Our toy range has driven vehicles but no creature that a child can steer and play at battles with. We need a remote-controlled T-Rex robot with a three-dart launcher, for children of three and over; the handset already exists.

1. Volume: 50,000 a year.
2. Size with the tail straight: at most 520 mm long and 180 mm wide. Height at most 350 mm, with the launcher loaded and at its highest setting.
3. Mass: at most 900 g with its cells.
4. It must seem to walk, with legs that swing, at 0.15 m/s or more on level, hard indoor floors. It goes forward and back, turns both ways and needs no balancing by the child.
5. Each command fires one dart, at least 3 m far. No dart may receive more than 0.08 J.
6. The child can raise the launcher by at least 15°, open the mouth by 12° and swing each arm through 80°. All of them stay as set.
7. The eyes light up, it plays sounds, and it responds to a touch on the head.
8. It runs at 6 V on AA cells, which measure up to 14.5 by 50.5 mm. They are changed with a screwdriver, and no screw may come loose from the toy. A cell put in the wrong way round must do no harm.
9. A foot held fast or a jammed shot must not break the drive.
10. Anything a child can grip must stand a pull of 67 N, along it and across it.
11. No loose piece may fit into the small-parts cylinder, 31.7 mm wide and up to 57.1 mm deep.
12. The handset transmits at 2.4 GHz.

**Design reasoning**

**What the brief asks of the structure**

Three cases size most pieces: the stride under the toy's own weight, a stalled motor, and a 67 N pull on a limb. At 50,000 a year, moulds pay for nearly every shaped piece. Dry indoor floors allow plain greased bearings without seals.

**Seeming to walk without falling over**

| Choice | Options | Result |
|---|---|---|
| Gait | True steps | The feet stand 54 mm from the middle and reach 26 mm inward, so the body would have to shift 28 mm sideways at each step |
| | Wheeled post under the belly | It would have to bridge about 80 mm in plain view, and the legs would hang idle |
| | **Wheels hidden in the feet** | Both feet stay on the floor, and the legs still swing |
| Hip motion | A motor at each hip | Two more motors and gear trains |
| | **Feet run at different speeds** | The foot drives also swing the legs |
| Release of darts | A motor for each catch | Two more motors and their gears in the launcher |
| | **One cam, three catches** | One motor, one dart per 120° |

Each foot has two driven wheels and, 55 mm behind them, two free rollers. Leg, hidden link, torso and foot form a parallelogram with 86 mm sides, so a flat foot keeps the torso level. The link has a 13 mm lever and 0.1 mm of play in each eye. That play alone lets the torso pitch by 0.2/13 rad, about 1°.

A rocker between the hip cranks makes the legs swing oppositely, 12° each way, from stop to stop. At a stop, a difference in foot speed turns the toy instead.

The body sinks by 86 × (1 − cos 12°) = 1.9 mm as the legs part. For about 0.6 kg that is 11 mJ, of which two springs under the rocker store about 8 mJ.

**A motor that is too long to lie across the foot**

A 130-size motor is 38 mm long over its shaft, but only 20 mm lie between the wheels. So it lies lengthwise and drives a crown gear. A worm would also turn the corner, but could lock the wheels when a child pushes the toy.

In a step one foot runs three times as fast as the other, so the body moves at two thirds of full speed. The ratio is 20/8 × (27/10)³ = 49. At 9,000 rpm the 26 mm wheels turn at 183 rpm: 0.25 m/s with both feet at full speed, 0.17 m/s walking.

- **Needed:** without the springs, closing the legs from 12° takes 5.9 N / 2 × tan 12° = 0.6 N at each foot.
- **Available:** 0.9 mN m × 49 × 0.7 = 0.031 N m at the axle, or 2.4 N at the tyres.
- **Stalled:** 4 mN m × 49 × 0.7 = 137 N mm puts 137 / 6.75 = 20 N on the last gear's teeth, which mesh over 3.5 mm. The controller cuts a motor that draws over 0.5 A for half a second.

**Three shots from one cam**

Pushing a dart home compresses its spring until a catch drops into the dart's groove. The spring gives 0.19 N/mm and is pressed by 20.2 mm, so it holds 3.9 N. Over 19 mm of push it releases ½ × 0.193 × (20.2² − 1.2²) = 39 mJ, half the limit. With about 1.4 g moving, that is some 7 m/s.

The launcher's motor turns the cam through 198 to 1, at 45 rpm. A switch on a three-lobed track stops it after each shot, so no shot is timed.

If a catch jams, the stalled motor could give 4 × 198 × 0.7 = 550 N mm, or 74 N on a tooth 2 mm wide. A sprung face ratchet therefore sits between shaft and cam. Pressed with 17 N, it should jump at 75 to 90 N mm; lifting a catch takes about 9.

**Joints set by hand**

Shoulders, mouth and launcher turn on plain journals. Wave washers press on them with 25 N, which should hold them without a lock. Pins and keys in curved slots end their travel.

**Pieces and processes**

| Pieces | Material | Process and what it asks |
|---|---|---|
| Inner leg halves | Polycarbonate | Injection moulded; silicone grease at the hips and ankles, since mineral oil can crack it |
| Other body shells, feet, wheels, battery box and door | ABS | Injection moulded; split shells with 1.5 to 2 mm walls and draft |
| Gearboxes, gear cup, breech plate, barrel block, muzzle, motor pinions, clutch | PA6 | Injection moulded; each foot's gearbox has 0.3 mm at both ends to swell |
| Other gears, links, cranks, rocker, rollers, cam, catches, plungers | Acetal | Injection moulded; these slide or mesh |
| Crest, hands, claws, dart tips | TPE | Injection moulded; tips moulded over the darts |
| Darts; eye lenses | PP; acrylic | Injection moulded |
| Tyres | Natural rubber | Moulded, stretched onto the rims |
| Axles, cam shaft, rocker pin | Steel C10C | Wire, knurled at press seats; axles headed |
| Contacts | Brass C260, nickel | Stamped; two are bent |
| Springs | Spring steel | Coiled |

Motors, speaker, LEDs, switches, connectors, gear pins, washers and screws are bought. The board carries the receiver, sound and motor drivers.

**Leads through moving joints**

Two leads run through each hollow hip journal to the foot. The passage is 7.4 by 5.2 mm, so the motor's 5.9 by 4.5 mm plug passes and the harness can be made beforehand. Four leads go through the launcher's pedestal and five up the neck.

**Building and opening it**

1. Close each gearbox over its motor, gears and link. Fit wheels, sole, claws and cover, then close the leg round the ankle.
2. Build the firing unit and close the launcher round it and the pedestal.
3. Build neck, head and arms, and the tail from its tip.
4. Fit a leg and an arm to each torso half. Load the left half, plug in the leads and close the right half with four screws.
5. Put in cells, door and darts.

Opening those four screws gives access to the board. The tail segments are also cemented and do not reopen.

**Check against the brief**

| Need | Verdict |
|---|---|
| 1 Volume | The processes suit it; capacity of moulds and assembly to be worked out |
| 2 Size | Met: 472 of 520 mm long with the mouth partly open, 160 of 180 mm wide, 311 of 350 mm high at full lift |
| 3 Mass | Estimated at 825 g from the pieces' volumes; to be weighed |
| 4 Walking | Speed 0.17 m/s by calculation; 0.15 m/s needs 8,100 rpm, to be measured under load on part-used cells, and a lower ratio if the motors fall short; reversing, turning and balance to be tested |
| 5 Darts | Energy met, 0.039 of 0.08 J; range, about 4 m by estimate, to be tested |
| 6 Posing | Travel met: 20°, 15° and 90° for 15°, 12° and 80°; holding to be tested |
| 7 Lights, sound, touch | LEDs, speaker and touch foil fitted; function to be tested |
| 8 Cells | Met: four AA, with 31.4 mm for two of the widest, which take 30.7 mm, and 5.8 mm left for the spring at the longest; captive door screws, and shoulders that keep a reversed cell off the plus contacts |
| 9 Blocked drive | To be tested |
| 10 Pull of 67 N | **Missed at the tail as long as its end is hard**; torso's bearing at the hip to be worked out; arms' stops met by calculation, 29 of about 40 MPa; shoulders' screws to be worked out; other parts to be tested |
| 11 Small parts | Darts are 90 mm long and do not fit; that their 15 mm tips, the hands, tyres and eye lenses stay on is to be tested |
| 12 Radio | Receiver fitted; range to be tested |

The last tail joint is a tongue 8 mm high and 7 mm thick. At 35 N sideways on the tip it sees 35 × 69 / (8 × 7² / 6) = 37 MPa, near the limit of ABS; 67 N would put 71 MPa on it. A thicker tongue would need a thicker tail. Instead, the last segment must become soft TPE moulded over a hard tongue, so that it bends in line with the pull; the shape of its hard core and the stiffness of the TPE have to be worked out, and its bond and the joints ahead of it are to be tested at 67 N.

If the first two segments were only screwed, the halves of their tongues would bend singly: 67 N at the last joint, 125 mm behind the second, would put 67 × 125 / (2 × 14 × 5.6² / 6) = 57 MPa on that one even if it were solid. So they are cemented like the others. The hollow tongue then bends as one and sees 67 × 125 / ((14 × 11.2³ − 8 × 7.2³) / (6 × 11.2)) = 34 MPa. This counts on the soft end: from a hard tip, 200 mm behind the joint, the same pull puts 54 MPa on it.

Two keys stop each arm. 67 N across the tip of a hand, 70 mm from the shoulder, puts 67 × 70 / 7.4 / 2 = 317 N on each, or 29 MPa over 4 × 2.7 mm. Keys 2.6 mm wide at a radius of 5.7 mm would allow a collar of 15 mm instead of 20 mm, but would take 411 N each, or 59 MPa. Pulled outward, the arm levers on its collar's edge and puts about 67 × 80 / 10 = 536 N on its single 2.3 mm screw, whose hold in ABS has to be worked out.

The hip is also close: about 43 MPa is estimated with 67 N sideways on a foot. That would leave ABS no margin, and the link's peg, 1.7 mm away, leaves the hip's journal no room to grow. So the inner leg halves are moulded in polycarbonate, which yields at about 60 MPa, with wider pilot holes for the cranks' screws; the torso's bearing has to be worked out.

I accept two compromises. The lowest claw clears the floor by only 0.8 mm, so carpet and ramps are out. The hips have no position sensor; the end of a step is read from the rise in motor current.

**Open points**

These hold up the release:

- The tail's soft end, which the model that follows does not yet have
- The torso's bearing at the hips
- The hold of the shoulders' screws

design.py (build123d, millimetres) builds the pieces and their assembly, and ends with product, the parts list, where each made piece names the folder of its shop programs. Its other words: bodies: what moves as one, the first standing still; joins: how the copies of a body hold; joints: a tree, each at 0 in the pose drawn; stops: copies that meet at the end of a range; loops: pins that close a linkage; couples: gears, screws, belts and cables; followers: pushed along until they touch; rolls: how it runs on the floor; springs: their two ends; cables: drawn only; order: each copy with the way it comes from, and how far; show: about six seconds of the product at work; along: threaded on before the wire is fixed; yearly: how many are made in a year; spec: the ratings, loads, sizes and flows of such a product; drives: what moves each axis; tools: tool points with their payload. Part 1 of 4:

FILE: design.py
"""Remote-controlled T-Rex with a three-dart launcher.

Shells are drawn in side view (X forward, Y up) and open along Z, which points to the robot's right.
A side is RIGHT or LEFT; each half is modelled above Z = 0 and mirrored if it lies below.
"""
import math
from functools import cache

from build123d import *


RIGHT, LEFT = 1, -1
WALL = 2.0
DRAFT = 1.0
RIB, RIB_DRAFT = 1.3, 0.6
PLAY = 0.3  # on the diameter of a moulded pivot
RELIEF = 0.5

# Axes: x forward from the tail's tip, and height above the floor
LEG_LENGTH, ANKLE_HEIGHT, STRIDE, HIP_SWING = 86, 35.5, 10, 12
HIP = (306, ANKLE_HEIGHT + LEG_LENGTH * math.cos(math.radians(STRIDE)))
LEG_OFFSET = 54
CHEEK, MOUTH_OPEN = (396.5, 187), 15
MOUNT, ELEVATION, MOUNT_LIFT = (279, 192), 26, 20
SHOULDER, ARM_OFFSET, ARM_SWING = (354.5, 121), 39, 45
ARM_POSE = {RIGHT: 0, LEFT: -13}
TAIL_PIVOTS = ((264, 137), (200, 142), (152.6, 142), (111.3, 142), (75, 141))
TAIL_SWING = 12

# Screw bosses for 2.3 mm tapping screws
SCREW_D, PILOT_D, CLEAR_D = 2.3, 1.8, 2.5
WELL_D, TUBE_D, BOSS_D = 4.9, 7.6, 4.6
SPIGOT, SEAT = 1.2, 2.6  # the boss enters the tube by SPIGOT; the head bears SEAT beyond the parting
POST_D, LEAD_IN = 4.4, 0.4  # spigots, posts and their sockets are chamfered by LEAD_IN
WAVE = 0.5  # a wave washer, pressed flat


# ---------------------------------------------------------------- modelling tools
def tan(degrees):
    return math.tan(math.radians(degrees))


def polar(radius, degrees, centre=(0, 0)):
    return (centre[0] + radius * math.cos(math.radians(degrees)), centre[1] + radius * math.sin(math.radians(degrees)))


def seen_from(origin, point):
    return (point[0] - origin[0], point[1] - origin[1])


def oblong(x0, y0, x1, y1):
    return [(x0, y0), (x1, y0), (x1, y1), (x0, y1)]


def inset(points, by):
    """A polygon with its edges moved inward: by one distance, or by one for each edge."""
    corners = [Vector(p[0], p[1]) for p in points]
    edges = list(zip(corners, corners[1:] + corners[:1]))
    turn = math.copysign(1, sum(a.cross(b).Z for a, b in edges))
    normals = [Vector(a.Y - b.Y, b.X - a.X).normalized() * turn for a, b in edges]
    by = by if isinstance(by, list) else [by] * len(edges)
    moved = []
    for k, corner in enumerate(corners):
        m, n = normals[k - 1], normals[k]
        c = m.dot(n)
        step = n * by[k] if c > 0.99999 else (m * (by[k - 1] - c * by[k]) + n * (by[k] - c * by[k - 1])) / (1 - c * c)
        moved.append((corner.X + step.X, corner.Y + step.Y))
    return moved


def prism(points, z0, z1, draft=DRAFT):
    """The outline at z0, drawn to z1; it narrows on the way by the draft, or widens if that is negative."""
    ends = ((points, z0), (inset(points, abs(z1 - z0) * tan(draft)), z1))
    return Solid.make_loft([Wire.make_polygon([(x, y, z) for x, y in outline]) for outline, z in ends], ruled=True)


def peg(at, d, z0, z1, draft=DRAFT):
    """A round prism."""
    base = Plane((at[0], at[1], z0), x_dir=(0.6, 0.8, 0), z_dir=(0, 0, z1 - z0))
    if not draft:
        return Solid.make_cylinder(d / 2, abs(z1 - z0), base)
    return Solid.make_cone(d / 2, d / 2 - abs(z1 - z0) * tan(draft), abs(z1 - z0), base)


def chamfered(at, d, z0, z1, lead, draft=0):
    """A peg whose end at z0 flares by lead, as the mouth of a hole, or is pointed if that is negative."""
    base, long, r = Plane((at[0], at[1], z0), x_dir=(0.6, 0.8, 0), z_dir=(0, 0, z1 - z0)), abs(z1 - z0), d / 2
    profile = [(0, 0), (r + lead, 0), (r - abs(lead) * tan(draft), abs(lead)), (r - long * tan(draft), long), (0, long)]
    return Solid.revolve(Face(Wire.make_polygon([base.from_local_coords((x, 0, h)) for x, h in profile])), 360, Axis(base.origin, base.z_dir))


def rod(a, b, d):
    a, b = Vector(a), Vector(b)
    return Solid.make_cylinder(d / 2, (b - a).length, Plane(a, z_dir=b - a))


def turned(profile, axis=Axis.Z):
    """A body of revolution from (radius, height) corners."""
    place = Plane(axis.position, z_dir=axis.direction)
    return Solid.revolve(Face(Wire.make_polygon([place.from_local_coords((r, 0, h)) for r, h in profile])), 360, axis)


def rib(points, z0=0, z1=40):
    """A rib whose edge has this outline at z0; it thickens toward the wall."""
    return prism(points, z0, z1, -RIB_DRAFT)


def strip(line, width=RIB):
    """The outline of a band that follows a line."""
    there = inset(line, [width / 2] * (len(line) - 1) + [0]) if len(line) > 2 else None
    a, b = Vector(*line[0]), Vector(*line[1])
    c, d = Vector(*line[-2]), Vector(*line[-1])
    first, last = (Vector(p.Y - q.Y, q.X - p.X).normalized() * width / 2 for p, q in ((a, b), (c, d)))
    steps = [first] + [Vector(*there[k]) - Vector(*line[k]) for k in range(1, len(line) - 1)] + [last]
    steps = [s if s.dot(first) > 0 else -s for s in steps]
    return [tuple(Vector(*p) + s * way)[:2] for way in (1, -1) for p, s in list(zip(line, steps))[::way]]


def stadium(a, b, d, z0, z1, draft=DRAFT):
    """A prism with round ends about a and b."""
    a, b = Vector(*a), Vector(*b)
    along = (b - a).normalized()
    across, wires = Vector(-along.Y, along.X), []
    for z, r in ((z0, d / 2), (z1, d / 2 - abs(z1 - z0) * tan(draft))):
        p, q = a + (0, 0, z), b + (0, 0, z)
        wires.append(Wire([Edge.make_line(p - across * r, q - across * r), Edge.make_three_point_arc(q - across * r, q + along * r, q + across * r),
                           Edge.make_line(q + across * r, p + across * r), Edge.make_three_point_arc(p + across * r, p - along * r, p - across * r)]))
    return Solid.make_loft(wires, ruled=True)


def bow(radius, a, b, width, z0, z1, draft=0):
    """A curved prism about the origin, with round ends about the angles a and b."""
    wires = []
    for z, r in ((z0, width / 2), (z1, width / 2 - abs(z1 - z0) * tan(draft))):
        arcs = [[polar(radius + r, t) for t in (a, (a + b) / 2, b)], [polar(r, b + t, polar(radius, b)) for t in (0, 90, 180)],
                [polar(radius - r, t) for t in (b, (a + b) / 2, a)], [polar(r, a + t, polar(radius, a)) for t in (180, 270, 360)]]
        wires.append(Wire([Edge.make_three_point_arc(*[(x, y, z) for x, y in arc]) for arc in arcs]))
    return Solid.make_loft(wires, ruled=True)


def stop_slot(radius, start, end, pin, z0, z1):
    """A curved slot about the origin, in which a pin stops at the angles start and end."""
    spare = math.degrees(PLAY / 2 / radius)
    return bow(radius, start + spare, end - spare, pin + PLAY, z0, z1)


def spokes(radius, z0, z1=40):
    """Two crossed ribs that brace a pivot in its ring."""
    return [rib(oblong(-radius, -RIB / 2, radius, RIB / 2), z0, z1), rib(oblong(-RIB / 2, -radius, RIB / 2, radius), z0, z1)]


def across(shape):
    """Stands a shape that is drawn in side view on the floor."""
    return Rot(90, 0, 0) * shape


def arch(top, bottom, rise=0.7):
    """A rounded cross-section, as the poles of one curve; top and bottom say how far in its shoulders lie."""
    poles = [(0, 0), (0.012, rise), (top, 1), (1 - bottom, 1), (0.988, rise), (1, 0)]
    peak = sum(math.comb(5, k) * p[1] for k, p in enumerate(poles)) / 32
    return ([(f, g / peak) for f, g in poles],)


def facets(*corners):
    """A cross-section of flat facets."""
    corners = [(0, 0), *corners, (1, 0)]
    return tuple([a, b] for a, b in zip(corners, corners[1:]))


def lofted(sections, smooth):
    """Faces through a row of sections: ruled from one to the next, but smooth over the spans (first, last)."""
    faces, k = [], 0
    while k < len(sections) - 1:
        last = dict(smooth).get(k, k + 1)
        faces += Shell.make_loft([Wire(edges) for edges in sections[k:last + 1]], ruled=last == k + 1).faces()
        k = last
    return faces


def hull(frames, form, smooth=(), wall=0.0, open_ends=(None, None)):
    """A half body through cross-frames (x0, y0, x1, y1, height, lean, form); lean and form may be left off.

    Each frame stands on the line from (x0, y0) to (x1, y1). The form gives its curves, as poles (share of
    that line, share of the height). With a wall it is the room inside, which runs past an end by open_ends.
    """
    count = len(frames)
    tops, bottoms, heights = [f[:2] for f in frames], [f[2:4] for f in frames], [f[4] for f in frames]
    middles = [(Vector(*a) + Vector(*b)) / 2 for a, b in zip(tops, bottoms)]
    if wall:
        first, last = (wall if past is None else -past for past in open_ends)
        outline = inset(tops + bottoms[::-1], [wall] * (count - 1) + [last] + [wall] * (count - 1) + [first])
        tops, bottoms = outline[:count], outline[:count - 1:-1]
        run = [sum((b - a).length for a, b in zip(middles[:k], middles[1:k + 1])) for k in range(count)]
        ridge = inset([*zip(run, heights), (run[-1], -1), (0, -1)], [wall] * (count - 1) + [last, 0, first])
        heights = [h for _, h in ridge[:count]]
    sections = []
    for k, frame in enumerate(frames):
        a, b = Vector(*tops[k]), Vector(*bottoms[k])
        ahead = Vector(a.Y - b.Y, b.X - a.X).normalized()
        ahead *= math.copysign(1, ahead.dot(middles[min(k + 1, count - 1)] - middles[max(k - 1, 0)]))
        lean = frame[5] if len(frame) > 5 and frame[5] is not None else {0: 1.5, count - 1: -1.5}.get(k, 0)
        up = (Vector(0, 0, 1) + ahead * tan(lean)) * heights[k]
        runs = [[a + (b - a) * f + up * g for f, g in poles] for poles in (frame[6] if len(frame) > 6 else form)]
        sections.append([Edge.make_line(*r) if len(r) == 2 else Edge.make_bezier(*r) for r in runs])
    faces = lofted(sections, smooth)
    sills = [Edge.make_line(s[-1] @ 1, s[0] @ 0) for s in (sections[0], sections[-1])]
    rim = [e for face in faces for e in face.edges() if all(abs((e @ t).Z) < 1e-4 for t in (0, 0.5, 1))]
    caps = [Face(Wire([*sections[0], sills[0]])), Face(Wire([*sections[-1], sills[1]])), Face(Wire(rim + sills))]
    return Solid(Shell(faces + caps))


def terrace(rings, curved=(), smooth=(), wall=0.0):
    """A half body through contours (height, outline), from the parting up to a flat top.

    An outline may be a number: the first one, set in by so much. A height may be (z, slope in x, slope in y).
    Points listed in curved are no corners. With a wall it is the room inside.
    """
    base, contours = rings[0][1], []
    corners = [k for k in range(len(base)) if k not in curved]
    for level, (height, outline) in enumerate(rings):
        z, sx, sy = height if isinstance(height, tuple) else (height, 0, 0)
        inward, down = (1, 0) if level == 0 else (0.6, 1) if level == len(rings) - 1 else (1, 0.5)
        outline = inset(outline, wall * inward) if isinstance(outline, list) else inset(base, outline + wall * inward)
        points = [Vector(x, y, z + sx * x + sy * y - wall * down) for x, y in outline]
        contours.append([])
        for a, b in zip(corners, corners[1:] + [corners[0] + len(base)]):
            run = [k % len(base) for k in range(a, b + 1)]
            steps = [sum(math.dist(base[i], base[j]) for i, j in zip(run[:k], run[1:k + 1])) for k in range(len(run))]
            through = [points[k] for k in run]
            contours[-1].append(Edge.make_line(*through) if len(run) == 2 else Edge.make_spline(through, parameters=steps))
    return Solid(Shell(lofted(contours, smooth) + [Face(Wire(contours[0])), Face(Wire(contours[-1]))]))


def solids(shapes):
    return [s for shape in shapes if shape is not None for s in shape.solids()]


def fused(*shapes):
    first, *rest = solids(shapes)
    return Compound(solids([first.fuse(*rest)])) if rest else first


def within(skin, *shapes):
    """What lies of these shapes inside the skin."""
    return solids(shape & skin for shape in shapes)


def outside(skin, *shapes):
    return solids(shape - skin for shape in shapes)


def join(*shapes):
    add(solids(shapes), clean=False)


def remove(*shapes):
    add(solids(shapes), mode=Mode.SUBTRACT, clean=False)


def hand_over(side):
    """Mirrors the piece under construction if it lies to the left of its parting."""
    if side == LEFT:
        mirror(about=Plane.XY, mode=Mode.REPLACE)


def screw_wells(spots, skin):
    """Tubes that take the screws' heads, each with a socket for the other half's boss."""
    join(*within(skin, *(peg(at, TUBE_D, 0, 40, -RIB_DRAFT) for at in spots)))
    remove(*(peg(at, WELL_D, SEAT, 40, -RIB_DRAFT) for at in spots), *(chamfered(at, BOSS_D + 0.2, 0, SPIGOT, LEAD_IN) for at in spots))
    remove(*(peg(at, CLEAR_D, 0, SEAT + 1, 0) for at in spots))


def screw_bosses(spots, skin, room, screw=8, cored=14):
    """Bosses with pilot holes for screws of that length, cored on toward the wall."""
    join(*(chamfered(at, BOSS_D, -SPIGOT, 0, -LEAD_IN) for at in spots),
         *within(skin, *(peg(at, BOSS_D, 0, 40, -RIB_DRAFT) for at in spots)))
    remove(*(peg(at, PILOT_D, -SPIGOT, screw - SEAT + 0.55, RIB_DRAFT) for at in spots),
           *within(room, *(peg(at, PILOT_D - 0.25, 1, cored, RIB_DRAFT) for at in spots)))


def fasten(spots, skin, room, wells, **pilot):
    if wells:
        screw_wells(spots, skin)
    else:
        screw_bosses(spots, skin, room, **pilot)


# ---------------------------------------------------------------- tail
TAIL_WALL = 1.5
TAIL_FORM = ([(0, 0), (0.015, 0.45), (0.1, 0.72), (0.27, 1)], [(0.27, 1), (0.62, 1.04), (0.97, 0.85), (1, 0)])
TAIL_NECK = ([(0, 0), (0.01, 0.6), (0.02, 0.98), (0.27, 1)], [(0.27, 1), (0.9, 1.02), (0.98, 1.02), (1, 0)])  # the last two necks are squarer
TAIL_FRAMES = (  # x from the tail's tip, height above the floor; from each segment's rear rim to the end of its neck
    ((195.5, 159.5, 183.5, 124.5, 14.5), (198, 162.3, 186.5, 121, 16), (239.5, 168.8, 227.5, 109.5, 21.5), (245, 168.8, 231, 108.3, 21.7),
     (251.5, 166, 233.7, 107.8, 21),
     (252, 163.7, 235, 111, 18.5), (258.3, 161.7, 239.8, 110, 17, -11.5), (255.9, 154, 242.5, 116.5, 8, -11.5),
     (258.6, 152.5, 247.5, 116.5, 7.3, -5)),
    ((148, 154.5, 142, 130, 11), (150.5, 157.3, 144.3, 127.5, 12.2), (180.5, 163.3, 174, 123.5, 15.5), (186, 163.3, 176.5, 123.2, 15.6),
     (189.3, 161.5, 178.5, 123.2, 15),
     (189.2, 156.8, 180, 127.5, 10.4), (194.6, 155.5, 185.7, 128.5, 9.2, -4)),
    ((106.1, 151.7, 105.3, 132.7, 8.6), (107.7, 153.1, 107, 131.5, 9.2), (135, 158.8, 133, 129.4, 12), (139, 158.8, 135.5, 129.2, 12),
     (141.3, 158.2, 137.6, 129.2, 11.6),
     (141.5, 152.2, 138.6, 132.2, 7.6), (147.2, 151, 143.7, 132.8, 6.7, -4)),
    ((70, 147.9, 70.3, 133.6, 6.9), (71.5, 149.2, 72.2, 132.6, 7.3), (95.5, 154, 95, 132, 9.2), (99, 153.8, 98, 132, 9.2),
     (101.3, 153.2, 100.4, 132.2, 8.8),
     (101.8, 150.3, 101.1, 134.2, 5.8, None, TAIL_NECK), (105.1, 149.8, 104.4, 134.5, 5.3, -4, TAIL_NECK)),
    ((3, 132.8, 0, 129.2, 2), (22.5, 138.3, 22.5, 129.8, 5.2), (48.5, 145, 48, 131.8, 6.6), (61, 147, 61, 132.3, 7), (66.7, 146.3, 67.2, 132.8, 6.7),
     (67.3, 145.7, 67.8, 135.8, 4.5, None, TAIL_NECK), (69.1, 145.5, 69.4, 136.1, 4.2, -4, TAIL_NECK)),
)
TAIL_SCREWS = (((221, 144),), ((163.5, 145.5),), ((125, 145.5),), ((87, 142.5),), ((53, 138.5), (22.5, 134)))
TAIL_PADS = (((200, 144.5), (221, 144.3), 14), ((155, 144.5), (169.5, 145.7), 9.6), ((114, 144), (125.3, 145.5), 7.2),
             ((79.5, 141.5), (87.5, 142.6), 7), ((45.5, 138), (53, 138.5), 7))
TAIL_STUDS, KEYHOLE = (9.5, 6.5), 4.6  # a round stud ends each of the first two pads; the last pad is a keyhole
TAIL_KNUCKLES = (  # a tongue's half height, pin, half thickness and reach
    (9, 6, 6.4, 11), (7, 5.5, 5.6, 14), (7.5, 5, 4.5, 6.2), (6, 5, 4.5, 9), (4, 4.6, 3.5, 7.3))
TAIL_RIBS, TAIL_RIB = ((-8, 0, 8), (-6, 0, 6), (-5, 0, 5), (-3, 3), (0,)), 1.7  # they carry each tongue into its shell
SHELF, SHELF_LIP = 2.2, 2.3
SCALE = ((0.19, 0.78), (0.33, 0.62), (0.45, 0.62), (0.42, 0.8), (0.35, 0.85), (0.32, 0.95), (0.21, 0.94))  # along and across a flank
CHEVRON = ((0.59, 0.04), (0.52, 0.12), (0.58, 0.22), (0.63, 0.2), (0.585, 0.12), (0.63, 0.06))
MARK_SHIFTS = (*[((0, 0.41), (0, 0.13))] * 4, ((0.45,), (-0.33, -0.08)))  # of each segment's scales and chevrons
BAND = ((0.8, 0.04), (0.82, 0.48), (0.97, 0.56), (0.97, 0.06))


@cache
def tail_skin(k, wall=0.0, past=1.0):
    x, y = TAIL_PIVOTS[k]
    frames = [(f[0] - x, f[1] - y, f[2] - x, f[3] - y, *f[4:]) for f in TAIL_FRAMES[k]]
    if k == 4:
        if wall > 0.6:  # the tip and the neck are solid
            frames = frames[1:5]
        return hull(frames, TAIL_FORM, wall=wall)
    if wall > 0.6:  # the thinnest of the other necks is solid too
        frames = [frames[0], frames[1], frames[2], frames[4], *(frames[5:] if k < 3 else [])]
    return hull(frames, TAIL_FORM, wall=wall, open_ends=(past, None))


def tail_socket(at, k, skin):
    """Two shelves with half-round seats for the pin of segment k, and a web at each end that stops its tongue."""
    (x, y), (half, pin, tongue, finger) = at, TAIL_KNUCKLES[k]
    back, gap, cosine = pin / 2 + SHELF_LIP, half + 0.15, math.cos(math.radians(TAIL_SWING))
    rear_stop = (back + 0.1) * tan(TAIL_SWING) + tongue / cosine
    remove(prism(oblong(x - back - 2.5, y - gap, x - back, y + gap), 0, rear_stop + 0.5, RIB_DRAFT),  # room in the rim
           prism(oblong(x - back - 1, y - gap + 0.01, x - 1, y + gap - 0.01), 0, rear_stop, RIB_DRAFT))
    block = rib(oblong(x - back, y - gap - SHELF, x + finger, y + gap + SHELF))
    block -= prism(oblong(x - back + 1.6, y - gap, x + finger - 2.2, y + gap), 0, 40, RIB_DRAFT)
    block -= prism(oblong(x, y - gap + 0.01, x + finger + 3, y + gap - 0.01), 0, tongue * cosine, RIB_DRAFT)
    block -= prism(oblong(x - back - 3, y - gap + 0.01, x - 1, y + gap - 0.01), 0, rear_stop, RIB_DRAFT)
    block -= rod((x, y - 14, 0), (x, y + 14, 0), pin + PLAY)
    join(*within(skin, block))


def tongue_plan(k, wall=0.0):
    """A tongue from above: ahead of the pin it tapers by the swing, so that it lies flat on its stop."""
    tongue = TAIL_KNUCKLES[k][2] - wall
    return across(prism([(-25, -3), (15, -3), (15, tongue - 15 * tan(TAIL_SWING)), (0, tongue), (-25, tongue)], -12, 12, 0))


def tongue_root(k):
    """Where a tongue leaves its neck, at the height of the pivot, and how far that edge leans in a millimetre."""
    (x, y), (x0, y0, x1, y1, *_) = TAIL_PIVOTS[k], TAIL_FRAMES[k][-1]
    lean = (x0 - x1) / (y0 - y1)
    return x1 + (y - y1) * lean - x, lean


@cache
def tail_shell(k):
    pivot, (half, pin, tongue, finger) = TAIL_PIVOTS[k], TAIL_KNUCKLES[k]
    rear, front, (root, lean) = TAIL_FRAMES[k][2 if k == 4 else 1], TAIL_FRAMES[k][4], tongue_root(k)
    middle, room = tail_skin(k, TAIL_WALL / 2, 0), tail_skin(k, TAIL_WALL)

    def flank(outline, shift=0.0):
        corners = [Vector(*seen_from(pivot, c)) for c in (rear[:2], front[:2], rear[2:4], front[2:4])]
        weights = [((1 - u - shift) * (1 - v), (u + shift) * (1 - v), (1 - u - shift) * v, (u + shift) * v) for u, v in outline]
        return [tuple(sum((c * w for c, w in zip(corners, ws)), Vector()))[:2] for ws in weights]

    tail_end, centre, width = TAIL_PADS[k]
    tail_end, centre = seen_from(pivot, tail_end), seen_from(pivot, centre)
    long, r = math.dist(tail_end, centre), (KEYHOLE if k == 4 else width) / 2
    along = Pos(*tail_end) * Rot(0, 0, math.degrees(math.atan2(centre[1] - tail_end[1], centre[0] - tail_end[0])))
    pad = along * stadium((-r, 0), (long, 0), 2 * r, 1, 25)
    pad &= along * prism([(0, -r / 2), (r, -1.5 * r), (long + 2 * r, -1.5 * r), (long + 2 * r, 1.5 * r), (r, 1.5 * r), (0, r / 2)], 0.5, 26)
    with BuildPart() as piece:
        join(tail_skin(k))
        # armour: a pad round the screw, a band at the front, scales below and chevrons above
        join(*within(tail_skin(k, -0.9), fused(pad, peg(centre, width, 0.5, 26)) if k == 4 else pad))
        if k < len(TAIL_STUDS):
            join(*within(tail_skin(k, -1.3), peg(centre, TAIL_STUDS[k], 1, 25)))
        join(*within(tail_skin(k, -0.35), prism(flank(BAND), 1, 25)))
        marks = [flank(mark, shift) for mark, shifts in zip((SCALE, CHEVRON), MARK_SHIFTS[k]) for shift in shifts]
        remove(*outside(tail_skin(k, 0.35), *(prism(m, 1, 8 if k == 4 else 25, -RIB_DRAFT) for m in marks)))
        # tongue with its upright pin
        join(prism([(root - 1.2 - lean * half, -half), (finger, -half), (finger, half), (root - 1.2 + lean * half, half)], 0, 8) & tongue_plan(k))
        join(rod((0, -half - SHELF, 0), (0, half + SHELF, 0), pin) & prism(oblong(-9, -14, 9, 14), 0, 9))
        remove(room)
        if k == 0:  # a straight mouth blunts the rear rim
            x0, y0, x1, y1, high = TAIL_FRAMES[k][0]
            remove(Pos(-pivot[0], -pivot[1]) * hull([(x0 + x, y0, x1 + x, y1, high) for x in (0, 4)], TAIL_FORM, wall=1.8, open_ends=(1, 1)))
        start = tail_screws(k)[0][0] + 6
        join(*within(middle, *(rib(oblong(start, y - TAIL_RIB / 2, root + 1, y + TAIL_RIB / 2)) for y in TAIL_RIBS[k])))
        if k < 2:  # the thick tongues are cored out between the ribs
            remove(*(prism(oblong(x0, low + 1, x1, high - 1), 0, 8) & tongue_plan(k, WALL)
                     for low, high in zip(TAIL_RIBS[k], TAIL_RIBS[k][1:]) for x0, x1 in ((root - 5, 0.6 - pin / 2), (pin / 2 - 0.6, finger - WALL))))
        if k < 4:
            tail_socket(seen_from(pivot, TAIL_PIVOTS[k + 1]), k + 1, middle)
    return piece.part


def tail_screws(k):
    return [seen_from(TAIL_PIVOTS[k], at) for at in TAIL_SCREWS[k]]


@cache
def make_tail(k, side):
    with BuildPart() as piece:
        join(tail_shell(k))
        if k == 4 and side == RIGHT:  # a rim blunts the edge of the well in the slim tip
            join(peg(tail_screws(k)[1], WELL_D + 2.3, 0, 5.3))
        fasten(tail_screws(k), tail_skin(k, 0.5, 0), tail_skin(k, TAIL_WALL), side == RIGHT, screw=6 if k == 4 else 8)
        dowel = (TAIL_KNUCKLES[k][3] - 3 if k > 1 else 0, 0)  # it lines the halves up; in the slim tongues it stands clear of the pin
        if side == RIGHT:
            remove(chamfered(dowel, 2.1, 0, 1.4, 0.3))
        else:
            join(chamfered(dowel, 2, -1.2, 0.5, -0.3))
        hand_over(side)
    return piece.part


# ---------------------------------------------------------------- neck and head, about the cheek discs
NECK_FORM = arch(0.2, 0.24, 0.62)
NECK_BANDS = ((-45.8, -19.4, -14, -68.8, 19.5), (-43, -16, -9.5, -65.5, 19.3), (-36.5, -10.3, -4.3, -55.5, 18.3), (-31.3, -6.2, -0.7, -47, 17.3),
              (-28.6, -3.2, 3, -40, 16.3), (-23, 0.5, 9.3, -23, 14.5))
NECK_STEP = 0.6
NECK_PANEL = ((-32.5, -37.5), (-12.5, -13.5), (-3.5, -19.5), (-13.5, -36.5), (-13.5, -44), (-21, -54.5))
NECK_CELL, NECK_CELL_PITCH = ((-17.3, -23.3), (-12.5, -17.5), (-8, -20.5), (-12.3, -26.8)), (-6.1, -8.3)
CHEEK_HALF = 16.5
CHEEK_RINGS = (
    (0, [(-29.2, -2.8), (-27, 6.5), (-20.5, 17), (-9, 23), (5, 20), (12.5, 7), (14.3, -5), (19, -26.2), (9, -26.6), (-10, -15.6)]),
    (8, [(-27.4, -3.4), (-25.3, 6), (-19.3, 16), (-8.5, 22), (4.7, 19), (12, 6.7), (14, -5), (18.5, -25.8), (8.9, -26), (-9.8, -15.2)]),
    (13.5, [(-23.5, -4.8), (-21.8, 4.5), (-16.5, 13.7), (-7.5, 19.8), (4, 17.3), (11, 6), (13.4, -5), (17.3, -23.5), (8.3, -24.4), (-9.4, -14.4)]),
    (CHEEK_HALF, [(-15.5, -7), (-15, 1.5), (-11.5, 10), (-5.5, 16.3), (2.7, 14.8), (9, 4.7), (12, -5), (14.8, -19), (6.5, -20.3), (-8.2, -12.2)]),
)
JAW_FORM = ([(0, 0), (0.03, 0.97)], [(0.03, 0.97), (0.1, 1)], [(0.1, 1), (0.7, 0.97), (0.975, 0.8), (1, 0)])
JAW_FRAMES = ((10, 5, 10, -26.2, 14.6), (20.5, 3, 20.5, -26, 14), (33, -5, 33, -27, 12.3), (44.5, -10, 44.5, -31, 10.7), (52, -13, 52, -35.5, 9.6),
              (59.5, -15, 59.5, -32, 7.6), (63.5, -17, 63.7, -26.5, 5.3, -10))
JAW_LINE = ((12, -2.5), (19.5, -5.8), (29.5, -16.3), (45, -21.2), (59.5, -24), (66, -26.5))
LOWER_TEETH = ((23.3, 4.2, 3.4), (28.3, 4, 3.4), (34.6, 5, 3.6), (41.2, 5, 2.8), (47, 4, 2.1), (52, 3.4, 1.7), (56.5, 3.2, 1.5))  # x, width, height
NECK_SCREWS = ((-18.5, 7.5), (50.5, -29.5))
NECK_SEAT = Pos(-30.2, -44.3) * Rot(0, 0, 32.8)  # X leaves the torso
NECK_WAY = 6.3  # half the width of the wires' way, which the head's plug passes
NECK_TONGUE, NECK_POSTS = (13, 14, 9), ((-7.5, 8.5), (-7.5, -8.5))  # depth, half length and half width
MOUTH_STOP, STOP_PIN = 11.7, 4

SKULL_ROWS = (  # x, top, crease, lower edge of the side, half width
    (-32.5, 31.8, 30.3, 26, 10), (-27.5, 35.3, 30.1, 17.7, 14.6), (-24, 37.7, 30, 7, 17.3), (-16, 37.6, 29, 0, 20.7), (-2, 37, 26.3, -6, 22.3),
    (14, 34.6, 22, -12, 21.6), (30, 29.2, 14.3, -17, 18.8),
    (45, 20.3, 4, -22, 15.2), (56, 11.5, -5.3, -25, 12.3), (63, 5.5, -11.3, -22, 10.2), (71, -4, -12, -19, 6.3), (73.5, -11, -13.3, -16, 3.6))
LIP_LINE = ((-27.5, 15.6), (-23.8, 15.2), (-20, 11.5), (-8, 7), (10.5, -2), (17, -4.5), (29.5, -4.2), (44.5, -9.7), (61.5, -19.7), (63.5, -23))
UPPER_TEETH = ((27.3, 4.8, 4.3), (33.8, 5.2, 6.2), (40, 4.6, 6), (45.8, 4.6, 5.2), (51, 4.2, 4.4), (55.6, 3.4, 3.7), (59.3, 2.6, 1.9))
HEAD_SCREWS = ((-23, 27), (26, 23), (66, -9))
CHEEK_DISC_D, CHEEK_DISC_TOP = 20, 23
EYE = ((2.5, 16), (4.5, 19.5), (10.5, 18), (15, 19), (43, 2), (41, -2), (37.5, -0.5), (33.5, -2), (9.5, 7), (8, 12))
EYE_WINDOW, EYE_LAMP = ((11.5, 8.6), (14.8, 16.3), (34, 4.8), (32, 1.2)), (21, 9)
GUM, GUM_LINE = 0.5, ((23.5, -3.5), (29.6, -3.4), (44.8, -8.9), (57.6, -16.4), (57.6, -26), (23.5, -26))  # the teeth stand in from the lips
EYE_SEAT, EYE_PROUD, LAMP_FLANGE = 0.8, 0.6, 12.5
CREST_ROOT, CREST_BASE = 3.8, 7.4
CREST_POSTS, CREST_POST_D = ((-11.5, 30.8), (1, 29.8), (14, 27.3)), 4
CREST_SEAT = ((-23.8, 36), (-23.8, 39), (-18, 40.5), (-11, 41.5), (-2, 41), (2, 38), (2, 34.2), (-14.5, 33.8))
CREST_KEEL = ((0, 39.5), (16, 36.5), (31.5, 34.5), (35, 33.5), (58, 10), (56.5, 8), (52.5, 8), (44, 17.5), (32, 26.3), (25, 28.6), (20.5, 28),
              (18, 22.3), (1, 25), (-16.5, 26.3), (-16.5, 35))
FOIL, FOIL_TAG = ((31.5, 15.5), (47, 5), (48, 13), (32.5, 23)), (36, 16, 11.1)  # touch foil inside the brow


def toothed(line, teeth, way):
    """A lip's line with its teeth standing on it."""
    def height(x):
        (x0, y0), (x1, y1) = next((a, b) for a, b in zip(line, line[1:]) if a[0] <= x <= b[0])
        return y0 + (y1 - y0) * (x - x0) / (x1 - x0)

    points = [p for p in line if all(abs(p[0] - x) > w / 2 + 0.7 for x, w, _ in teeth)]
    for x, w, h in teeth:
        tip = x + 0.1 * way * h
        points += [(x - w / 2, height(x - w / 2)), (tip - w / 4, height(x - w / 5) + way * h), (tip + w / 4, height(x + w / 5) + way * h),
                   (x + w / 2, height(x + w / 2))]
    return sorted(points)


@cache
def neck_tube(wall=0.0):
    """Each band stands a step proud of the one below it."""
    frames = list(NECK_BANDS)
    if wall < 0.8:
        frames = [NECK_BANDS[0]]
        for low, band in zip(NECK_BANDS, NECK_BANDS[1:-1]):
            before = [b + (a - b) * 0.1 for a, b in zip(low, band)]
            top, bottom = Vector(*before[:2]), Vector(*before[2:4])
            step = (bottom - top).normalized() * NECK_STEP
            frames += [(*tuple(top + step)[:2], *tuple(bottom - step)[:2], before[4] - NECK_STEP), band]
        frames.append(NECK_BANDS[-1])
    return hull(frames, NECK_FORM, wall=wall + 0.3 * (wall > 0.8), open_ends=(None, 1))


@cache
def cheek_block(wall=0.0):
    return terrace(CHEEK_RINGS, curved=(1, 2, 3, 4, 5), smooth=((0, 3),), wall=wall)


@cache
def jaw_skin(wall=0.0):
    return hull(JAW_FRAMES, JAW_FORM, smooth=((0, 4),), wall=wall, open_ends=(1.5, None))


@cache
def neck_tongue(wall=0.0):
    deep, long, wide = NECK_TONGUE
    return NECK_SEAT * prism(oblong(wall - deep, wall - long, 5, long - wall), 0, wide - wall)


@cache
def neck_skin(wall):
    return fused(neck_tube(wall), cheek_block(wall), jaw_skin(wall), neck_tongue(wall))


def neck_notches():
    """Ways for the head's wires."""
    return [prism([(8, 5), (15, 6.5), (11.5, 15), (5.5, 12)], 0, NECK_WAY), NECK_SEAT * prism(oblong(-15, -3, -10, 3), 0, NECK_WAY)]


def mouth_cut():
    """What lies above the jaw's lip and its teeth."""
    return prism([*toothed(JAW_LINE, LOWER_TEETH, 1), (66, 8), (12, 8)], 0, 16, -RIB_DRAFT) - cheek_block(-0.05)


@cache
def neck_shell():
    middle, room = neck_skin(WALL / 2), neck_skin(WALL)
    cells = [[(x + k * NECK_CELL_PITCH[0], y + k * NECK_CELL_PITCH[1]) for x, y in NECK_CELL] for k in range(3)]
    with BuildPart() as piece:
        join(neck_tube(), neck_tongue())
        join(prism(NECK_PANEL, 8, 25) & hull(NECK_BANDS, NECK_FORM, wall=-0.7))
        remove(*outside(hull(NECK_BANDS, NECK_FORM, wall=-0.25), *(prism(c, 12, 25, -DRAFT) for c in cells)))
        join(cheek_block())
        join(jaw_skin())
        remove(room)
        # the jaw's wall ends in the lower teeth, beside a floor
        remove(mouth_cut())
        join(*within(middle, rib(strip([(14.5, -5.5), (28.5, -17.8), (44.5, -22.8), (62, -27)]))))
        # hub and stop of the head's pivot
        join(*within(middle, peg((0, 0), 11.4, CHEEK_HALF - 4, 20, -DRAFT)))
        remove(stop_slot(MOUTH_STOP, 90, 90 + MOUTH_OPEN, STOP_PIN, 12, 20))
        # eyes for the torso's posts
        join(*within(middle, *(NECK_SEAT * peg(at, POST_D + 3.6, 0, 10, -RIB_DRAFT) for at in NECK_POSTS)))
        remove(*(NECK_SEAT * chamfered(at, POST_D + 0.4, NECK_TONGUE[2], 0, LEAD_IN, RIB_DRAFT) for at in NECK_POSTS), *neck_notches())
    return piece.part


@cache
def make_neck(side):
    with BuildPart() as piece:
        join(neck_shell())
        remove(peg((0, 0), (TUBE_D if side == RIGHT else BOSS_D) + 0.2 + PLAY, 10, 20, -RIB_DRAFT))
        fasten(NECK_SCREWS, neck_skin(WALL / 2), neck_skin(WALL), side == RIGHT)
        hand_over(side)
    return piece.part


@cache
def skull_skin(wall=0.0):
    frames = []
    for k, (x, top, crease, low, half) in enumerate(SKULL_ROWS):
        f, ridge = (top - crease) / (top - low), min(0.05, 0.3 * (top - crease) / (top - low)) * (0.35 if k < 9 else 1)
        chin = (0.98, 0.79) if wall and 4 < k < 9 else (0.9, 0.82)  # the room runs down behind the teeth
        form = ([(0, 0), (ridge, 0.36)], [(ridge, 0.36), (0.25 * f + ridge, 0.62), (f, 1)], [(f, 1), chin], [chin, (1, 0)])
        frames.append((x, top, x, low, half, {0: 6, len(SKULL_ROWS) - 1: -6}.get(k), form))
    return hull(frames[:-1] if wall > 1.2 else frames, None, smooth=((3, 9),), wall=wall)


def lip_cut():
    """What lies under the lip and its teeth."""
    return prism([*toothed(LIP_LINE, UPPER_TEETH, -1), (63.5, -30), (-27.5, -30)], 0, 25, -RIB_DRAFT)


def crest_slot():
    return [prism(inset([(CREST_SEAT[0][0], 31.5), *CREST_SEAT[1:6], (CREST_SEAT[5][0], 31.5)], -0.15), 0, CREST_BASE + 0.1, RIB_DRAFT),
            prism([(-3, 42), (-3, 30), (30, 24), (52, 7.7), (56.6, 7.7), (58.3, 9.9), (40, 40)], 0, CREST_ROOT + 0.1, RIB_DRAFT)]


def eye_layer(outline, low, high):
    """The skull's side within an outline, between two heights over its face."""
    return (prism(outline, 11, 26, 0) & skull_skin().moved(Pos(0, 0, high))) - skull_skin().moved(Pos(0, 0, low))


@cache
def skull_shell():
    middle, room = skull_skin(WALL / 2), skull_skin(WALL)
    with BuildPart() as piece:
        join(skull_skin())
        remove(prism(inset(EYE, -0.15), 11, 26, 0) - skull_skin().moved(Pos(0, 0, -EYE_SEAT)))
        remove(prism(GUM_LINE, 4, 25, -RIB_DRAFT) - skull_skin().moved(Pos(0, 0, -GUM)))
        remove(room)
        remove(lip_cut())
        remove(prism(EYE_WINDOW, 10, 26, 0), *crest_slot())
        # palate, and the stop pin with its buttress
        join(*within(middle, rib(strip([(22.5, -2.4), (30, -2.6), (45, -8.2), (62.5, -18.2)])), peg((0, MOUTH_STOP), STOP_PIN, CHEEK_HALF - 2, 25, 0),
                     rib(strip([(-6.5, MOUTH_STOP), (6.5, MOUTH_STOP)]), CHEEK_HALF + 0.3)))
        # the crest's posts, braced both ways right up to its keel
        join(*within(middle, *(chamfered(at, CREST_POST_D, 0.1, 25, -LEAD_IN, -RIB_DRAFT) for at in CREST_POSTS),
                     *(rib(strip([(x, y - 4.5), (x, y + (2.6 if x < 2 else 8))]), CREST_ROOT + 0.15) for x, y in CREST_POSTS),
                     rib(strip(CREST_POSTS), CREST_ROOT + 0.25)))
        remove(*within(room, *(peg(at, PILOT_D, 0, 9, RIB_DRAFT) for at in CREST_POSTS)))
    return piece.part


@cache
def make_head(side):
    seat = CHEEK_HALF + (WAVE if side == RIGHT else 0)
    with BuildPart() as piece:
        join(skull_shell())
        # cheek disc: a cup whose rim bears on the neck, with a slotted hub
        join(turned([(0, seat), (CHEEK_DISC_D / 2, seat), (CHEEK_DISC_D / 2 - 0.1, CHEEK_DISC_TOP - 1.3), (CHEEK_DISC_D / 2 - 1.5, CHEEK_DISC_TOP),
                     (0, CHEEK_DISC_TOP)]))
        remove(peg((0, 0), 14.4, seat - 1, CHEEK_DISC_TOP - WALL), peg((0, 0), 17, seat - 1, seat, 0))
        join(*spokes(7.5, seat + 0.3, CHEEK_DISC_TOP - 1))
        join(peg((0, 0), 10.6, CHEEK_DISC_TOP - 0.5, CHEEK_DISC_TOP + 0.7, 8) - prism(oblong(-7, -1.9, 7, 1.9), CHEEK_DISC_TOP, 26, -8))
        remove(stop_slot(7, 65, 115, 1.2, CHEEK_DISC_TOP - 0.4, 26))
        if side == RIGHT:
            screw_wells([(0, 0)], peg((0, 0), 12, 0, CHEEK_DISC_TOP - 0.5, 0))
        else:
            screw_bosses([(0, 0)], peg((0, 0), 12, 0, CHEEK_DISC_TOP - 0.5, 0), peg((0, 0), 12, 0, 20, 0))
        fasten(HEAD_SCREWS, skull_skin(WALL / 2), skull_skin(WALL), side == RIGHT)
        hand_over(side)
    return piece.part


@cache
def make_eye(side):
    with BuildPart() as piece:
        join(eye_layer(EYE, -EYE_SEAT, EYE_PROUD))
        join(peg(EYE_LAMP, 5.4, LAMP_FLANGE + 1, 25, -DRAFT) & skull_skin().moved(Pos(0, 0, -0.2)))  # socket of the lamp
        remove(peg(EYE_LAMP, 3.1, LAMP_FLANGE, 25, 0) & skull_skin().moved(Pos(0, 0, -0.5)))
        hand_over(side)
    return piece.part


@cache
def make_crest():
    blade = [(-18.5, 66.3), (-15, 68.5), (-10.5, 69), (27, 42.5), (32, 33), (16, 35), (-3.5, 37.5), (-5.5, 46)]
    horn = [(-27.5, 65), (-21, 67), (-16, 64.5), (-1, 46), (-1, 39), (-11, 39), (-11.3, 45.5)]
    with BuildPart() as piece:
        join(terrace([(0, list(CREST_KEEL)), (CREST_ROOT - 1, 0.1), (CREST_ROOT, 0.7)]))
        join(terrace([(0, list(CREST_SEAT)), (CREST_BASE - 2.5, 0.1),
                      (CREST_BASE, [(-23.5, 36.2), (-23.4, 37.3), (-17.7, 38.2), (-11, 38.6), (-2.8, 38.2), (0.8, 36.7), (1.5, 34.5),
                                    (-14.5, 34.1)])]))
        join(terrace([(0, blade), (0.9, 0.1), ((5, 0, -0.042), 1.7)]))
        join(terrace([(0, horn), (0.8, 0.1), ((3.6, 0, -0.03), 0.9)]))
        join(terrace([(0, [(-12, 60.5), (-9, 61), (16.5, 41.5), (17, 36.5), (1, 38.3), (-1, 46)]), ((5.1, 0, -0.042), 0.1),
                      ((5.55, 0, -0.042), 0.7)]))
        join(terrace([(0, [(19, 45), (25.8, 41), (29.8, 34.4), (19, 35.6)]), ((5.1, 0, -0.042), 0.1), ((5.45, 0, -0.042), 0.6)]))
        remove(*(peg(at, CREST_POST_D + 0.15, 0, 6, -DRAFT) for at in CREST_POSTS))
        mirror(about=Plane.XY)
    return piece.part


# ---------------------------------------------------------------- arms, about the shoulder
ARM_WALL = 1.5
ARM_FORM = arch(0.2, 0.2, 0.68)
ARM_FRAMES = ((2.2, 8.5, -4.2, 7.6, 3.2, 25), (6.6, 5.8, -8.1, 3.2, 6.6), (9.3, -1, -8.3, -5, 7.4), (11.6, -7, -3.5, -13.3, 6.6),
              (14, -10, 3, -20.7, 5.7), (16, -11.3, 9, -27.6, 5.9),
              (18.2, -11.6, 18, -29, 6), (21.5, -10.6, 27, -24, 6.5), (28.5, -5.5, 35.5, -15.5, 6.7), (35.3, 1, 41.8, -7.2, 5.9),
              (37, 1.3, 42, -5.4, 4.5), (39.5, 4, 43, -5, 5.1), (43, 4.7, 44.3, -4.6, 4.6), (43.8, 5.7, 45, -5.5, 5.6), (55, 6.5, 55.5, -4.2, 5.4))
ARM_SPANS = ((1, 4), (6, 9))  # upper arm and forearm
ELBOW, ELBOW_DISC_D = (14, -23.3), 10.5
ARM_SCREWS = ((14, -20.5), (33, -8.5))
ARM_PLATES = (((-3, 3), (2, 5), (4.5, 0), (2, -3), (3, -8), (-0.5, -10.5), (-4, -5)),
              ((26, -9), (34.5, -2), (38.5, -7.5), (36, -11.5), (33, -9.5), (29, -12.5)))
ARM_CUFFS = (((4, -17.5), (12.3, -10.3)), ((19.5, -13), (19.8, -18)))
COLLAR, COLLAR_D, ARM_JOURNAL_D, ARM_JOURNAL = 8, 20, 5.8, 5.5  # the collar bears on the torso
KEY_R, KEY_ANGLES, KEY_ARC, KEY_WIDE, KEY_HIGH = 7.4, (90, 270), 12, 4, 2.7  # two curved keys stop the arm
ARM_MIDDLE = 5  # of the swing
WRIST, WRIST_POST = (54, 1.5), (49.7, 0.4)


@cache
def arm_skin(wall=0.0):
    if wall > 0.6:
        return hull([*ARM_FRAMES[:9], (35.3, 0.3, 40.5, -6.2, 5.3), (42, 4.2, 44, -4.6, 4.7), ARM_FRAMES[-1]], ARM_FORM, smooth=ARM_SPANS, wall=wall)
    return hull(ARM_FRAMES, ARM_FORM, smooth=ARM_SPANS, wall=wall)


def wrist_notch():
    return prism(oblong(51, WRIST[1] - 1.7, 57, WRIST[1] + 1.7), 0, 2.1)


@cache
def arm_half(inner):
    middle, room = arm_skin(ARM_WALL / 2), arm_skin(ARM_WALL)
    with BuildPart() as piece:
        join(arm_skin())
        if inner:
            join(peg((0, 0), COLLAR_D, 0, COLLAR, 2))
        else:
            join(*within(arm_skin(-0.35), *(prism(plate, 2, 9) for plate in ARM_PLATES)))
            remove(*outside(arm_skin(0.4), stadium((20, -21), (24.5, -19), 3, 3, 9, -DRAFT), *(stadium(a, b, 1, 2, 9, -DRAFT) for a, b in ARM_CUFFS)))
            # false elbow joint
            join(Pos(*ELBOW) * turned([(0, 0), (ELBOW_DISC_D / 2, 0), (ELBOW_DISC_D / 2 - 0.15, 6.2), (ELBOW_DISC_D / 2 - 1, 7), (2.5, 7), (2.4, 6.5),
                                       (0, 6.5)]))
            join(peg(ELBOW, 3.6, 6, 7, 5) - stadium(polar(3, 235, ELBOW), polar(3, 55, ELBOW), 1, 6.5, 8, 0))
        remove(room)
        remove(wrist_notch())
        join(*within(middle, peg(WRIST_POST, 2.6, 0.05, 9, -RIB_DRAFT)))
        if inner:
            # journal, with the keys that run between the torso's stops
            join(peg((0, 0), ARM_JOURNAL_D, 3, COLLAR + ARM_JOURNAL, 0),
                 *(bow(KEY_R, a - KEY_ARC, a + KEY_ARC, KEY_WIDE, COLLAR - 0.5, COLLAR + KEY_HIGH) for a in KEY_ANGLES))
            remove(peg((0, 0), PILOT_D, 4.8, COLLAR + ARM_JOURNAL, -RIB_DRAFT))
        fasten(ARM_SCREWS, middle, room, inner, screw=6)
    return piece.part


@cache
def make_arm(side, inner):
    with BuildPart() as piece:
        join(arm_half(inner))
        hand_over(-side if inner else side)
    return piece.part


@cache
def make_hand():
    """About the wrist: a long middle claw between two shorter ones."""
    middle = [(1.7, 5.2), (7.5, 6.5), (11, 4.8), (15, 3), (16.2, -3.5), (13.8, -4.6), (12.8, -1), (8, -1), (1.9, -3.5)]
    outer = [(1.8, 5), (7.4, 6.1), (10.5, 4), (12.2, 1), (12.3, -4.3), (9.3, -4), (6.5, -2), (1.95, -3.4)]
    with BuildPart() as piece:
        join(terrace([(0, middle), (0.8, 0.05), (1.5, 0.5)]))
        join(terrace([(0, outer), (2.6, 0.1), (3.9, 0.9)]))
        join(prism(oblong(-1, -1.6, 2.5, 1.6), 0, 2), prism(oblong(-7.4, -4, -0.6, 1.7), 0, 1.7))  # tang with an eye
        remove(peg(seen_from(WRIST, WRIST_POST), 2.75, 0, 2, -DRAFT))
        mirror(about=Plane.XY)
    return piece.part

# ---------------------------------------------------------------- legs, about the hip, hanging straight
LEG_RIM = [(-34.5, 21), (-23, 24.8), (-9, 26.3), (4.5, 22.5), (16, 14.8), (26.5, 2), (33, -12), (31, -27.5), (28.5, -38.5), (24.5, -50.5),
           (32.5, -64.5), (28.5, -79.5),
           (19, -89.5), (-16, -89), (-27.3, -75.5), (-28, -64.5), (-23, -50), (-22, -43.5), (-26.5, -36), (-37.5, -28.5), (-48, -20), (-49, -1.5),
           (-43, 11.5)]
LEG_FACE = [(-28.5, 14), (-19.5, 16.5), (-9, 17.3), (0.5, 15.2), (8, 11.2), (17.5, -2), (24, -14), (22.3, -27), (19.3, -39), (13.5, -53), (13, -64.5),
            (18, -77.5),
            (12, -87), (-14, -87), (-22.3, -72), (-22.3, -65), (-16, -50), (-14.3, -41), (-18, -31.7), (-31, -23.5), (-42.5, -16), (-42.3, -3),
            (-36.8, 7.3)]
LEG_CURVED = (1, 3, 4, 5, 7, 8, 17, 18, 19, 21, 22)
LEG_SHOULDER, LEG_CROWN, LEG_CROWN_R, LEG_CROWN_AT = 8, 21, 520, (-6, -22)
LEG_INNER = 19
LEG_HEM = ((-30, -80.4), (0, -84.5), (30, -86.3))
LEG_PADS = (((-36, 24.5), (-30, 18.5), (-28, 9), (-34.5, -0.5), (-38, -10.5), (-43.5, -11.7), (-53, -13), (-53, 0), (-46, 14)),
            ((18.5, 18), (8, 13.5), (5.5, 3), (13, -9.5), (16.5, -22.5), (35, -27), (37, -11), (30, 4)),
            ((-27, -49.5), (-17.5, -50), (-7, -50), (8, -63), (15.5, -63.5), (18.5, -72.5), (10, -72.5), (-6.5, -64.5), (-23.5, -66), (-32, -64.3)))
LEG_NOTCH = ((-8, 21), (-9, 14), (-4.5, 11), (1.5, 12), (3.8, 17.5))
LEG_TAB = ((-6.6, 19.2), (-7.4, 14.5), (-4.1, 12.5), (0.5, 13.3), (2, 16.6))
SHIN_PANEL = ((-22, -64.5), (-5.5, -63), (3.5, -68.5), (10, -68.5), (13, -45), (-15, -45))
ANKLE, ANKLE_DISC_D, DISC_FOOT, DISC_TOP = (0, -LEG_LENGTH), 27.4, 14.6, 22
LEG_SCREWS = ((-23, -73), (22, -68), (-39, -13), (22.5, -14), (-24, 17))
ANKLE_PIN_D, TOWER_HALF = 7, 9.2
JOURNAL_D, JOURNAL_END = 16, 27.2  # the hip's journal, from the leg's parting
JOURNAL_BORE, HIP_RING_EDGE = 12.4, 6  # the hollow journal runs on inside the leg as a ring
HIP_RIBS = ((0, 32), (55, 30), (90, 30), (274, 42), (296, 46.7))  # angle and reach of the ribs that brace the ring
CRANK_SCREWS = ((0, 5.2), (0, -5.2))
LEAD_WAY = (7.4, 5.2)  # through journal and crank; the motor's plug, 5.9 x 4.5, passes it
LINK_AT, LINK_WIDE, LINK_HALF = (-13, 10.5), 9.4, 1.9  # the link's pivots, from hip and ankle
LINK_SLIM = 7  # it tapers to pass the shin's screw
LINK_PIN_D, LINK_PEG_D, LINK_ROOT_D, LINK_PLAY = 5.6, 7, 14, 0.1  # the foot's pin, the torso's peg and its root


@cache
def leg_skin(inner, wall=0.0):
    if inner:
        return terrace([(0, LEG_RIM), (14, 0.8), (LEG_INNER, 4.2)], LEG_CURVED, wall=wall)
    plain = terrace([(0, LEG_RIM), (LEG_SHOULDER, 0.7), (LEG_CROWN + 0.5, LEG_FACE)], LEG_CURVED, wall=wall)
    crown = Solid.make_sphere(LEG_CROWN_R - wall, Plane((*LEG_CROWN_AT, LEG_CROWN - LEG_CROWN_R), x_dir=(0, 0, -1), z_dir=(0, 1, 0)))
    return plain & crown


def hem_cut():
    return prism([*LEG_HEM, (30, -95), (-30, -95)], 0, 24, -RIB_DRAFT)


@cache
def leg_half(inner):
    middle, room, r = leg_skin(inner, WALL / 2), leg_skin(inner, WALL), ANKLE_DISC_D / 2
    link_r, link_angle = math.hypot(*LINK_AT), math.degrees(math.atan2(LINK_AT[1], LINK_AT[0]))
    with BuildPart() as piece:
        join(leg_skin(inner))
        if inner:
            remove(prism(SHIN_PANEL, LEG_INNER - 0.4, 22, -5))
        else:
            join(*within(leg_skin(inner, -0.9), *(prism(pad, 0, 24) for pad in LEG_PADS)))
            remove(*outside(leg_skin(inner, RELIEF), prism(LEG_NOTCH, 10, 24, -DRAFT)))
            join(*within(leg_skin(inner, -RELIEF), prism(LEG_TAB, 10, 24)))
        remove(room)
        remove(hem_cut())
        # ankle disc with a false slotted screw and two notches; its pin carries the foot's tower
        join(Pos(*ANKLE) * turned([(0, DISC_FOOT), (r, DISC_FOOT), (r - 0.15, DISC_TOP - 2), (r - 2.7, DISC_TOP), (5.6, DISC_TOP),
                                   (5.5, DISC_TOP - 0.5), (4.6, DISC_TOP - 0.5), (4.5, DISC_TOP), (0, DISC_TOP)]))
        remove(Pos(*ANKLE) * turned([(0, 13), (r - 2.7, 13), (r - 3, DISC_TOP - 3), (r - 4.2, DISC_TOP - WALL), (0, DISC_TOP - WALL)]))
        remove(stadium(polar(4.6, 225, ANKLE), polar(4.6, 45, ANKLE), 1.6, DISC_TOP - 0.5, 24, -5),
               *(peg(polar(r - 2.1, a, ANKLE), 4.4, DISC_TOP - 1.1, 24, -10) for a in (45, 225)))
        join(Pos(*ANKLE) * turned([(0, 0.2), (ANKLE_PIN_D / 2 - 0.5, 0.2), (ANKLE_PIN_D / 2 - 0.1, 0.8), (ANKLE_PIN_D / 2, TOWER_HALF + 0.2),
                                   (4.7, TOWER_HALF + 0.2), (4.85, DISC_TOP - 1), (0, DISC_TOP - 1)]))
        remove(peg(ANKLE, 4.2, 0, DISC_TOP - WALL))
        if inner:
            # hollow journal with two screw bosses, and the slot in which the torso's peg stops the leg
            join(turned([(0, LEG_INNER - 1), (JOURNAL_D / 2, LEG_INNER - 1), (JOURNAL_D / 2 - 0.08, JOURNAL_END - 0.5),
                         (JOURNAL_D / 2 - 0.5, JOURNAL_END), (0, JOURNAL_END)]))
            remove(peg((0, 0), JOURNAL_BORE, LEG_INNER, JOURNAL_END, -DRAFT))
            join(*(peg(at, BOSS_D, LEG_INNER - 1, JOURNAL_END, RIB_DRAFT) for at in CRANK_SCREWS))
            remove(prism(oblong(-LEAD_WAY[0] / 2, -LEAD_WAY[1] / 2, LEAD_WAY[0] / 2, LEAD_WAY[1] / 2), 15, LEG_INNER + 1, 0),
                   *(peg(at, PILOT_D, LEG_INNER - 0.5, JOURNAL_END, -RIB_DRAFT) for at in CRANK_SCREWS))  # wide enough for polycarbonate
            remove(stop_slot(link_r, link_angle - HIP_SWING, link_angle + HIP_SWING, LINK_ROOT_D, 15, 21))
            # a ring and five ribs carry the journal into the thigh's rim and the knee's rib
            root = (JOURNAL_D + JOURNAL_BORE) / 4
            hoop = peg((0, 0), JOURNAL_D, HIP_RING_EDGE, LEG_INNER, -RIB_DRAFT) - peg((0, 0), JOURNAL_BORE, HIP_RING_EDGE, LEG_INNER, RIB_DRAFT)
            join(*within(middle, hoop, *(rib(strip([polar(root, a), polar(reach, a)]), HIP_RING_EDGE + 0.3) for a, reach in HIP_RIBS)))
        # ribs that stiffen the shell and keep the link from buckling; a gate in the upper one holds its eye before the torso's peg
        rear, front = (polar(link_r, link_angle + way * HIP_SWING)[0] - way * LINK_WIDE / 2 for way in (1, -1))
        gate = prism(oblong(rear - 0.1, -9, front + 0.1, -3), 0, LINK_HALF + 0.3)
        join(*within(middle, rib(strip([(-50, -6), (front + 4, -6)]), 0.1) - gate,
                     rib(strip([(-26, -42), (28, -42)]), LINK_HALF + 0.3) - prism(oblong(-1, -45, 30, -39), 0, 8)))
        fasten(LEG_SCREWS, middle, room, inner)
    return piece.part


@cache
def make_leg(side, inner):
    with BuildPart() as piece:
        join(leg_half(inner))
        hand_over(-side if inner else side)
    return piece.part


@cache
def make_link():
    """About its upper eye."""
    with BuildPart() as piece:
        join(prism([(-LINK_SLIM / 2, -LEG_LENGTH), (LINK_SLIM / 2, -LEG_LENGTH), (LINK_WIDE / 2, 0), (-LINK_WIDE / 2, 0)], -LINK_HALF, LINK_HALF),
             peg((0, 0), LINK_PEG_D + 4, -LINK_HALF, LINK_HALF), peg(ANKLE, LINK_PIN_D + 3.6, -LINK_HALF, LINK_HALF))
        remove(*(chamfered(at, d + LINK_PLAY, end, 0, LEAD_IN) for at, d in (((0, 0), LINK_PEG_D), (ANKLE, LINK_PIN_D)) for end in (LINK_HALF, -LINK_HALF)))
        remove(stadium((0, -16), (0, 16 - LEG_LENGTH), 2.6, 0.1, 3, -DRAFT))
    return piece.part


# ---------------------------------------------------------------- feet: under the ankle, on the floor, Z up
SKIRT, SOLE_TOP = 2.3, 4
FOOT_ROWS = (  # x, half width at the skirt, shoulder's half width and height, top's half width and height, lean
    (-37.5, 15, 13, 28.5, 8.5, 33.7, 10.5), (-28, 21.5, 18.5, 27, 10, 36, 5), (-21, 26, 22.6, 25.5, 13, 32, 4), (-14, 26, 23.1, 22, 14, 30.3, 0),
    (12, 26, 23.2, 21, 14, 30.2, 0), (18, 26, 22.8, 24, 14, 30.2, 0), (22.5, 26, 22.2, 28, 14, 30.2, 0), (26, 26, 22.4, 26.3, 13, 32.7, 0),
    (33, 26, 22.9, 23.2, 13, 31.3, 0), (43.5, 26, 23, 22.6, 13, 30.3, -9), (57.5, 19, 17.5, 26, 15, 31.5, -13))
SPUR_ROWS = ((-54.5, 4, 3.5, 8.5, 1.5, 11, 3), (-49, 5.5, 4.7, 16, 2, 20.3, 0), (-43, 6.3, 5.3, 19, 2.2, 24.8, 0),
             (-42.3, 7.8, 6.7, 17.5, 2.6, 25.6, 0), (-38.5, 8.1, 6.9, 19, 2.7, 27, 0),
             (-37.8, 9.6, 8.2, 16.5, 3, 27.7, 3), (-29, 10, 8.5, 24, 3.2, 30.5, -1.5))
SPUR_RISE, STUD_AT = 5, (-47, 0)
FOOT_RECESS = ((-13.2, 7), (-13.7, 21.5), (41.3, 20), (40.8, 6.5))
TOWER_SLOT = oblong(-18.3, -12.2, 6.6, 12.2)
FOOT_SCREWS = tuple((x, y) for x in (-8, 13) for y in (-17.6, 17.6))
SOLE_BOSS = 6.6
CASE_PLAY = 0.3  # at each end of the gearbox, whose nylon swells
CLAW_PITCH, CLAW_HALF, CLAW_BAR = 12, 3.9, (47.6, 52.8)
CLAW_BEVEL = (2.3, 4)  # width and height, in the upper corners of the raised claw's opening
CLAW_PEGS = ((50.2, -CLAW_PITCH / 2), (50.2, CLAW_PITCH / 2))
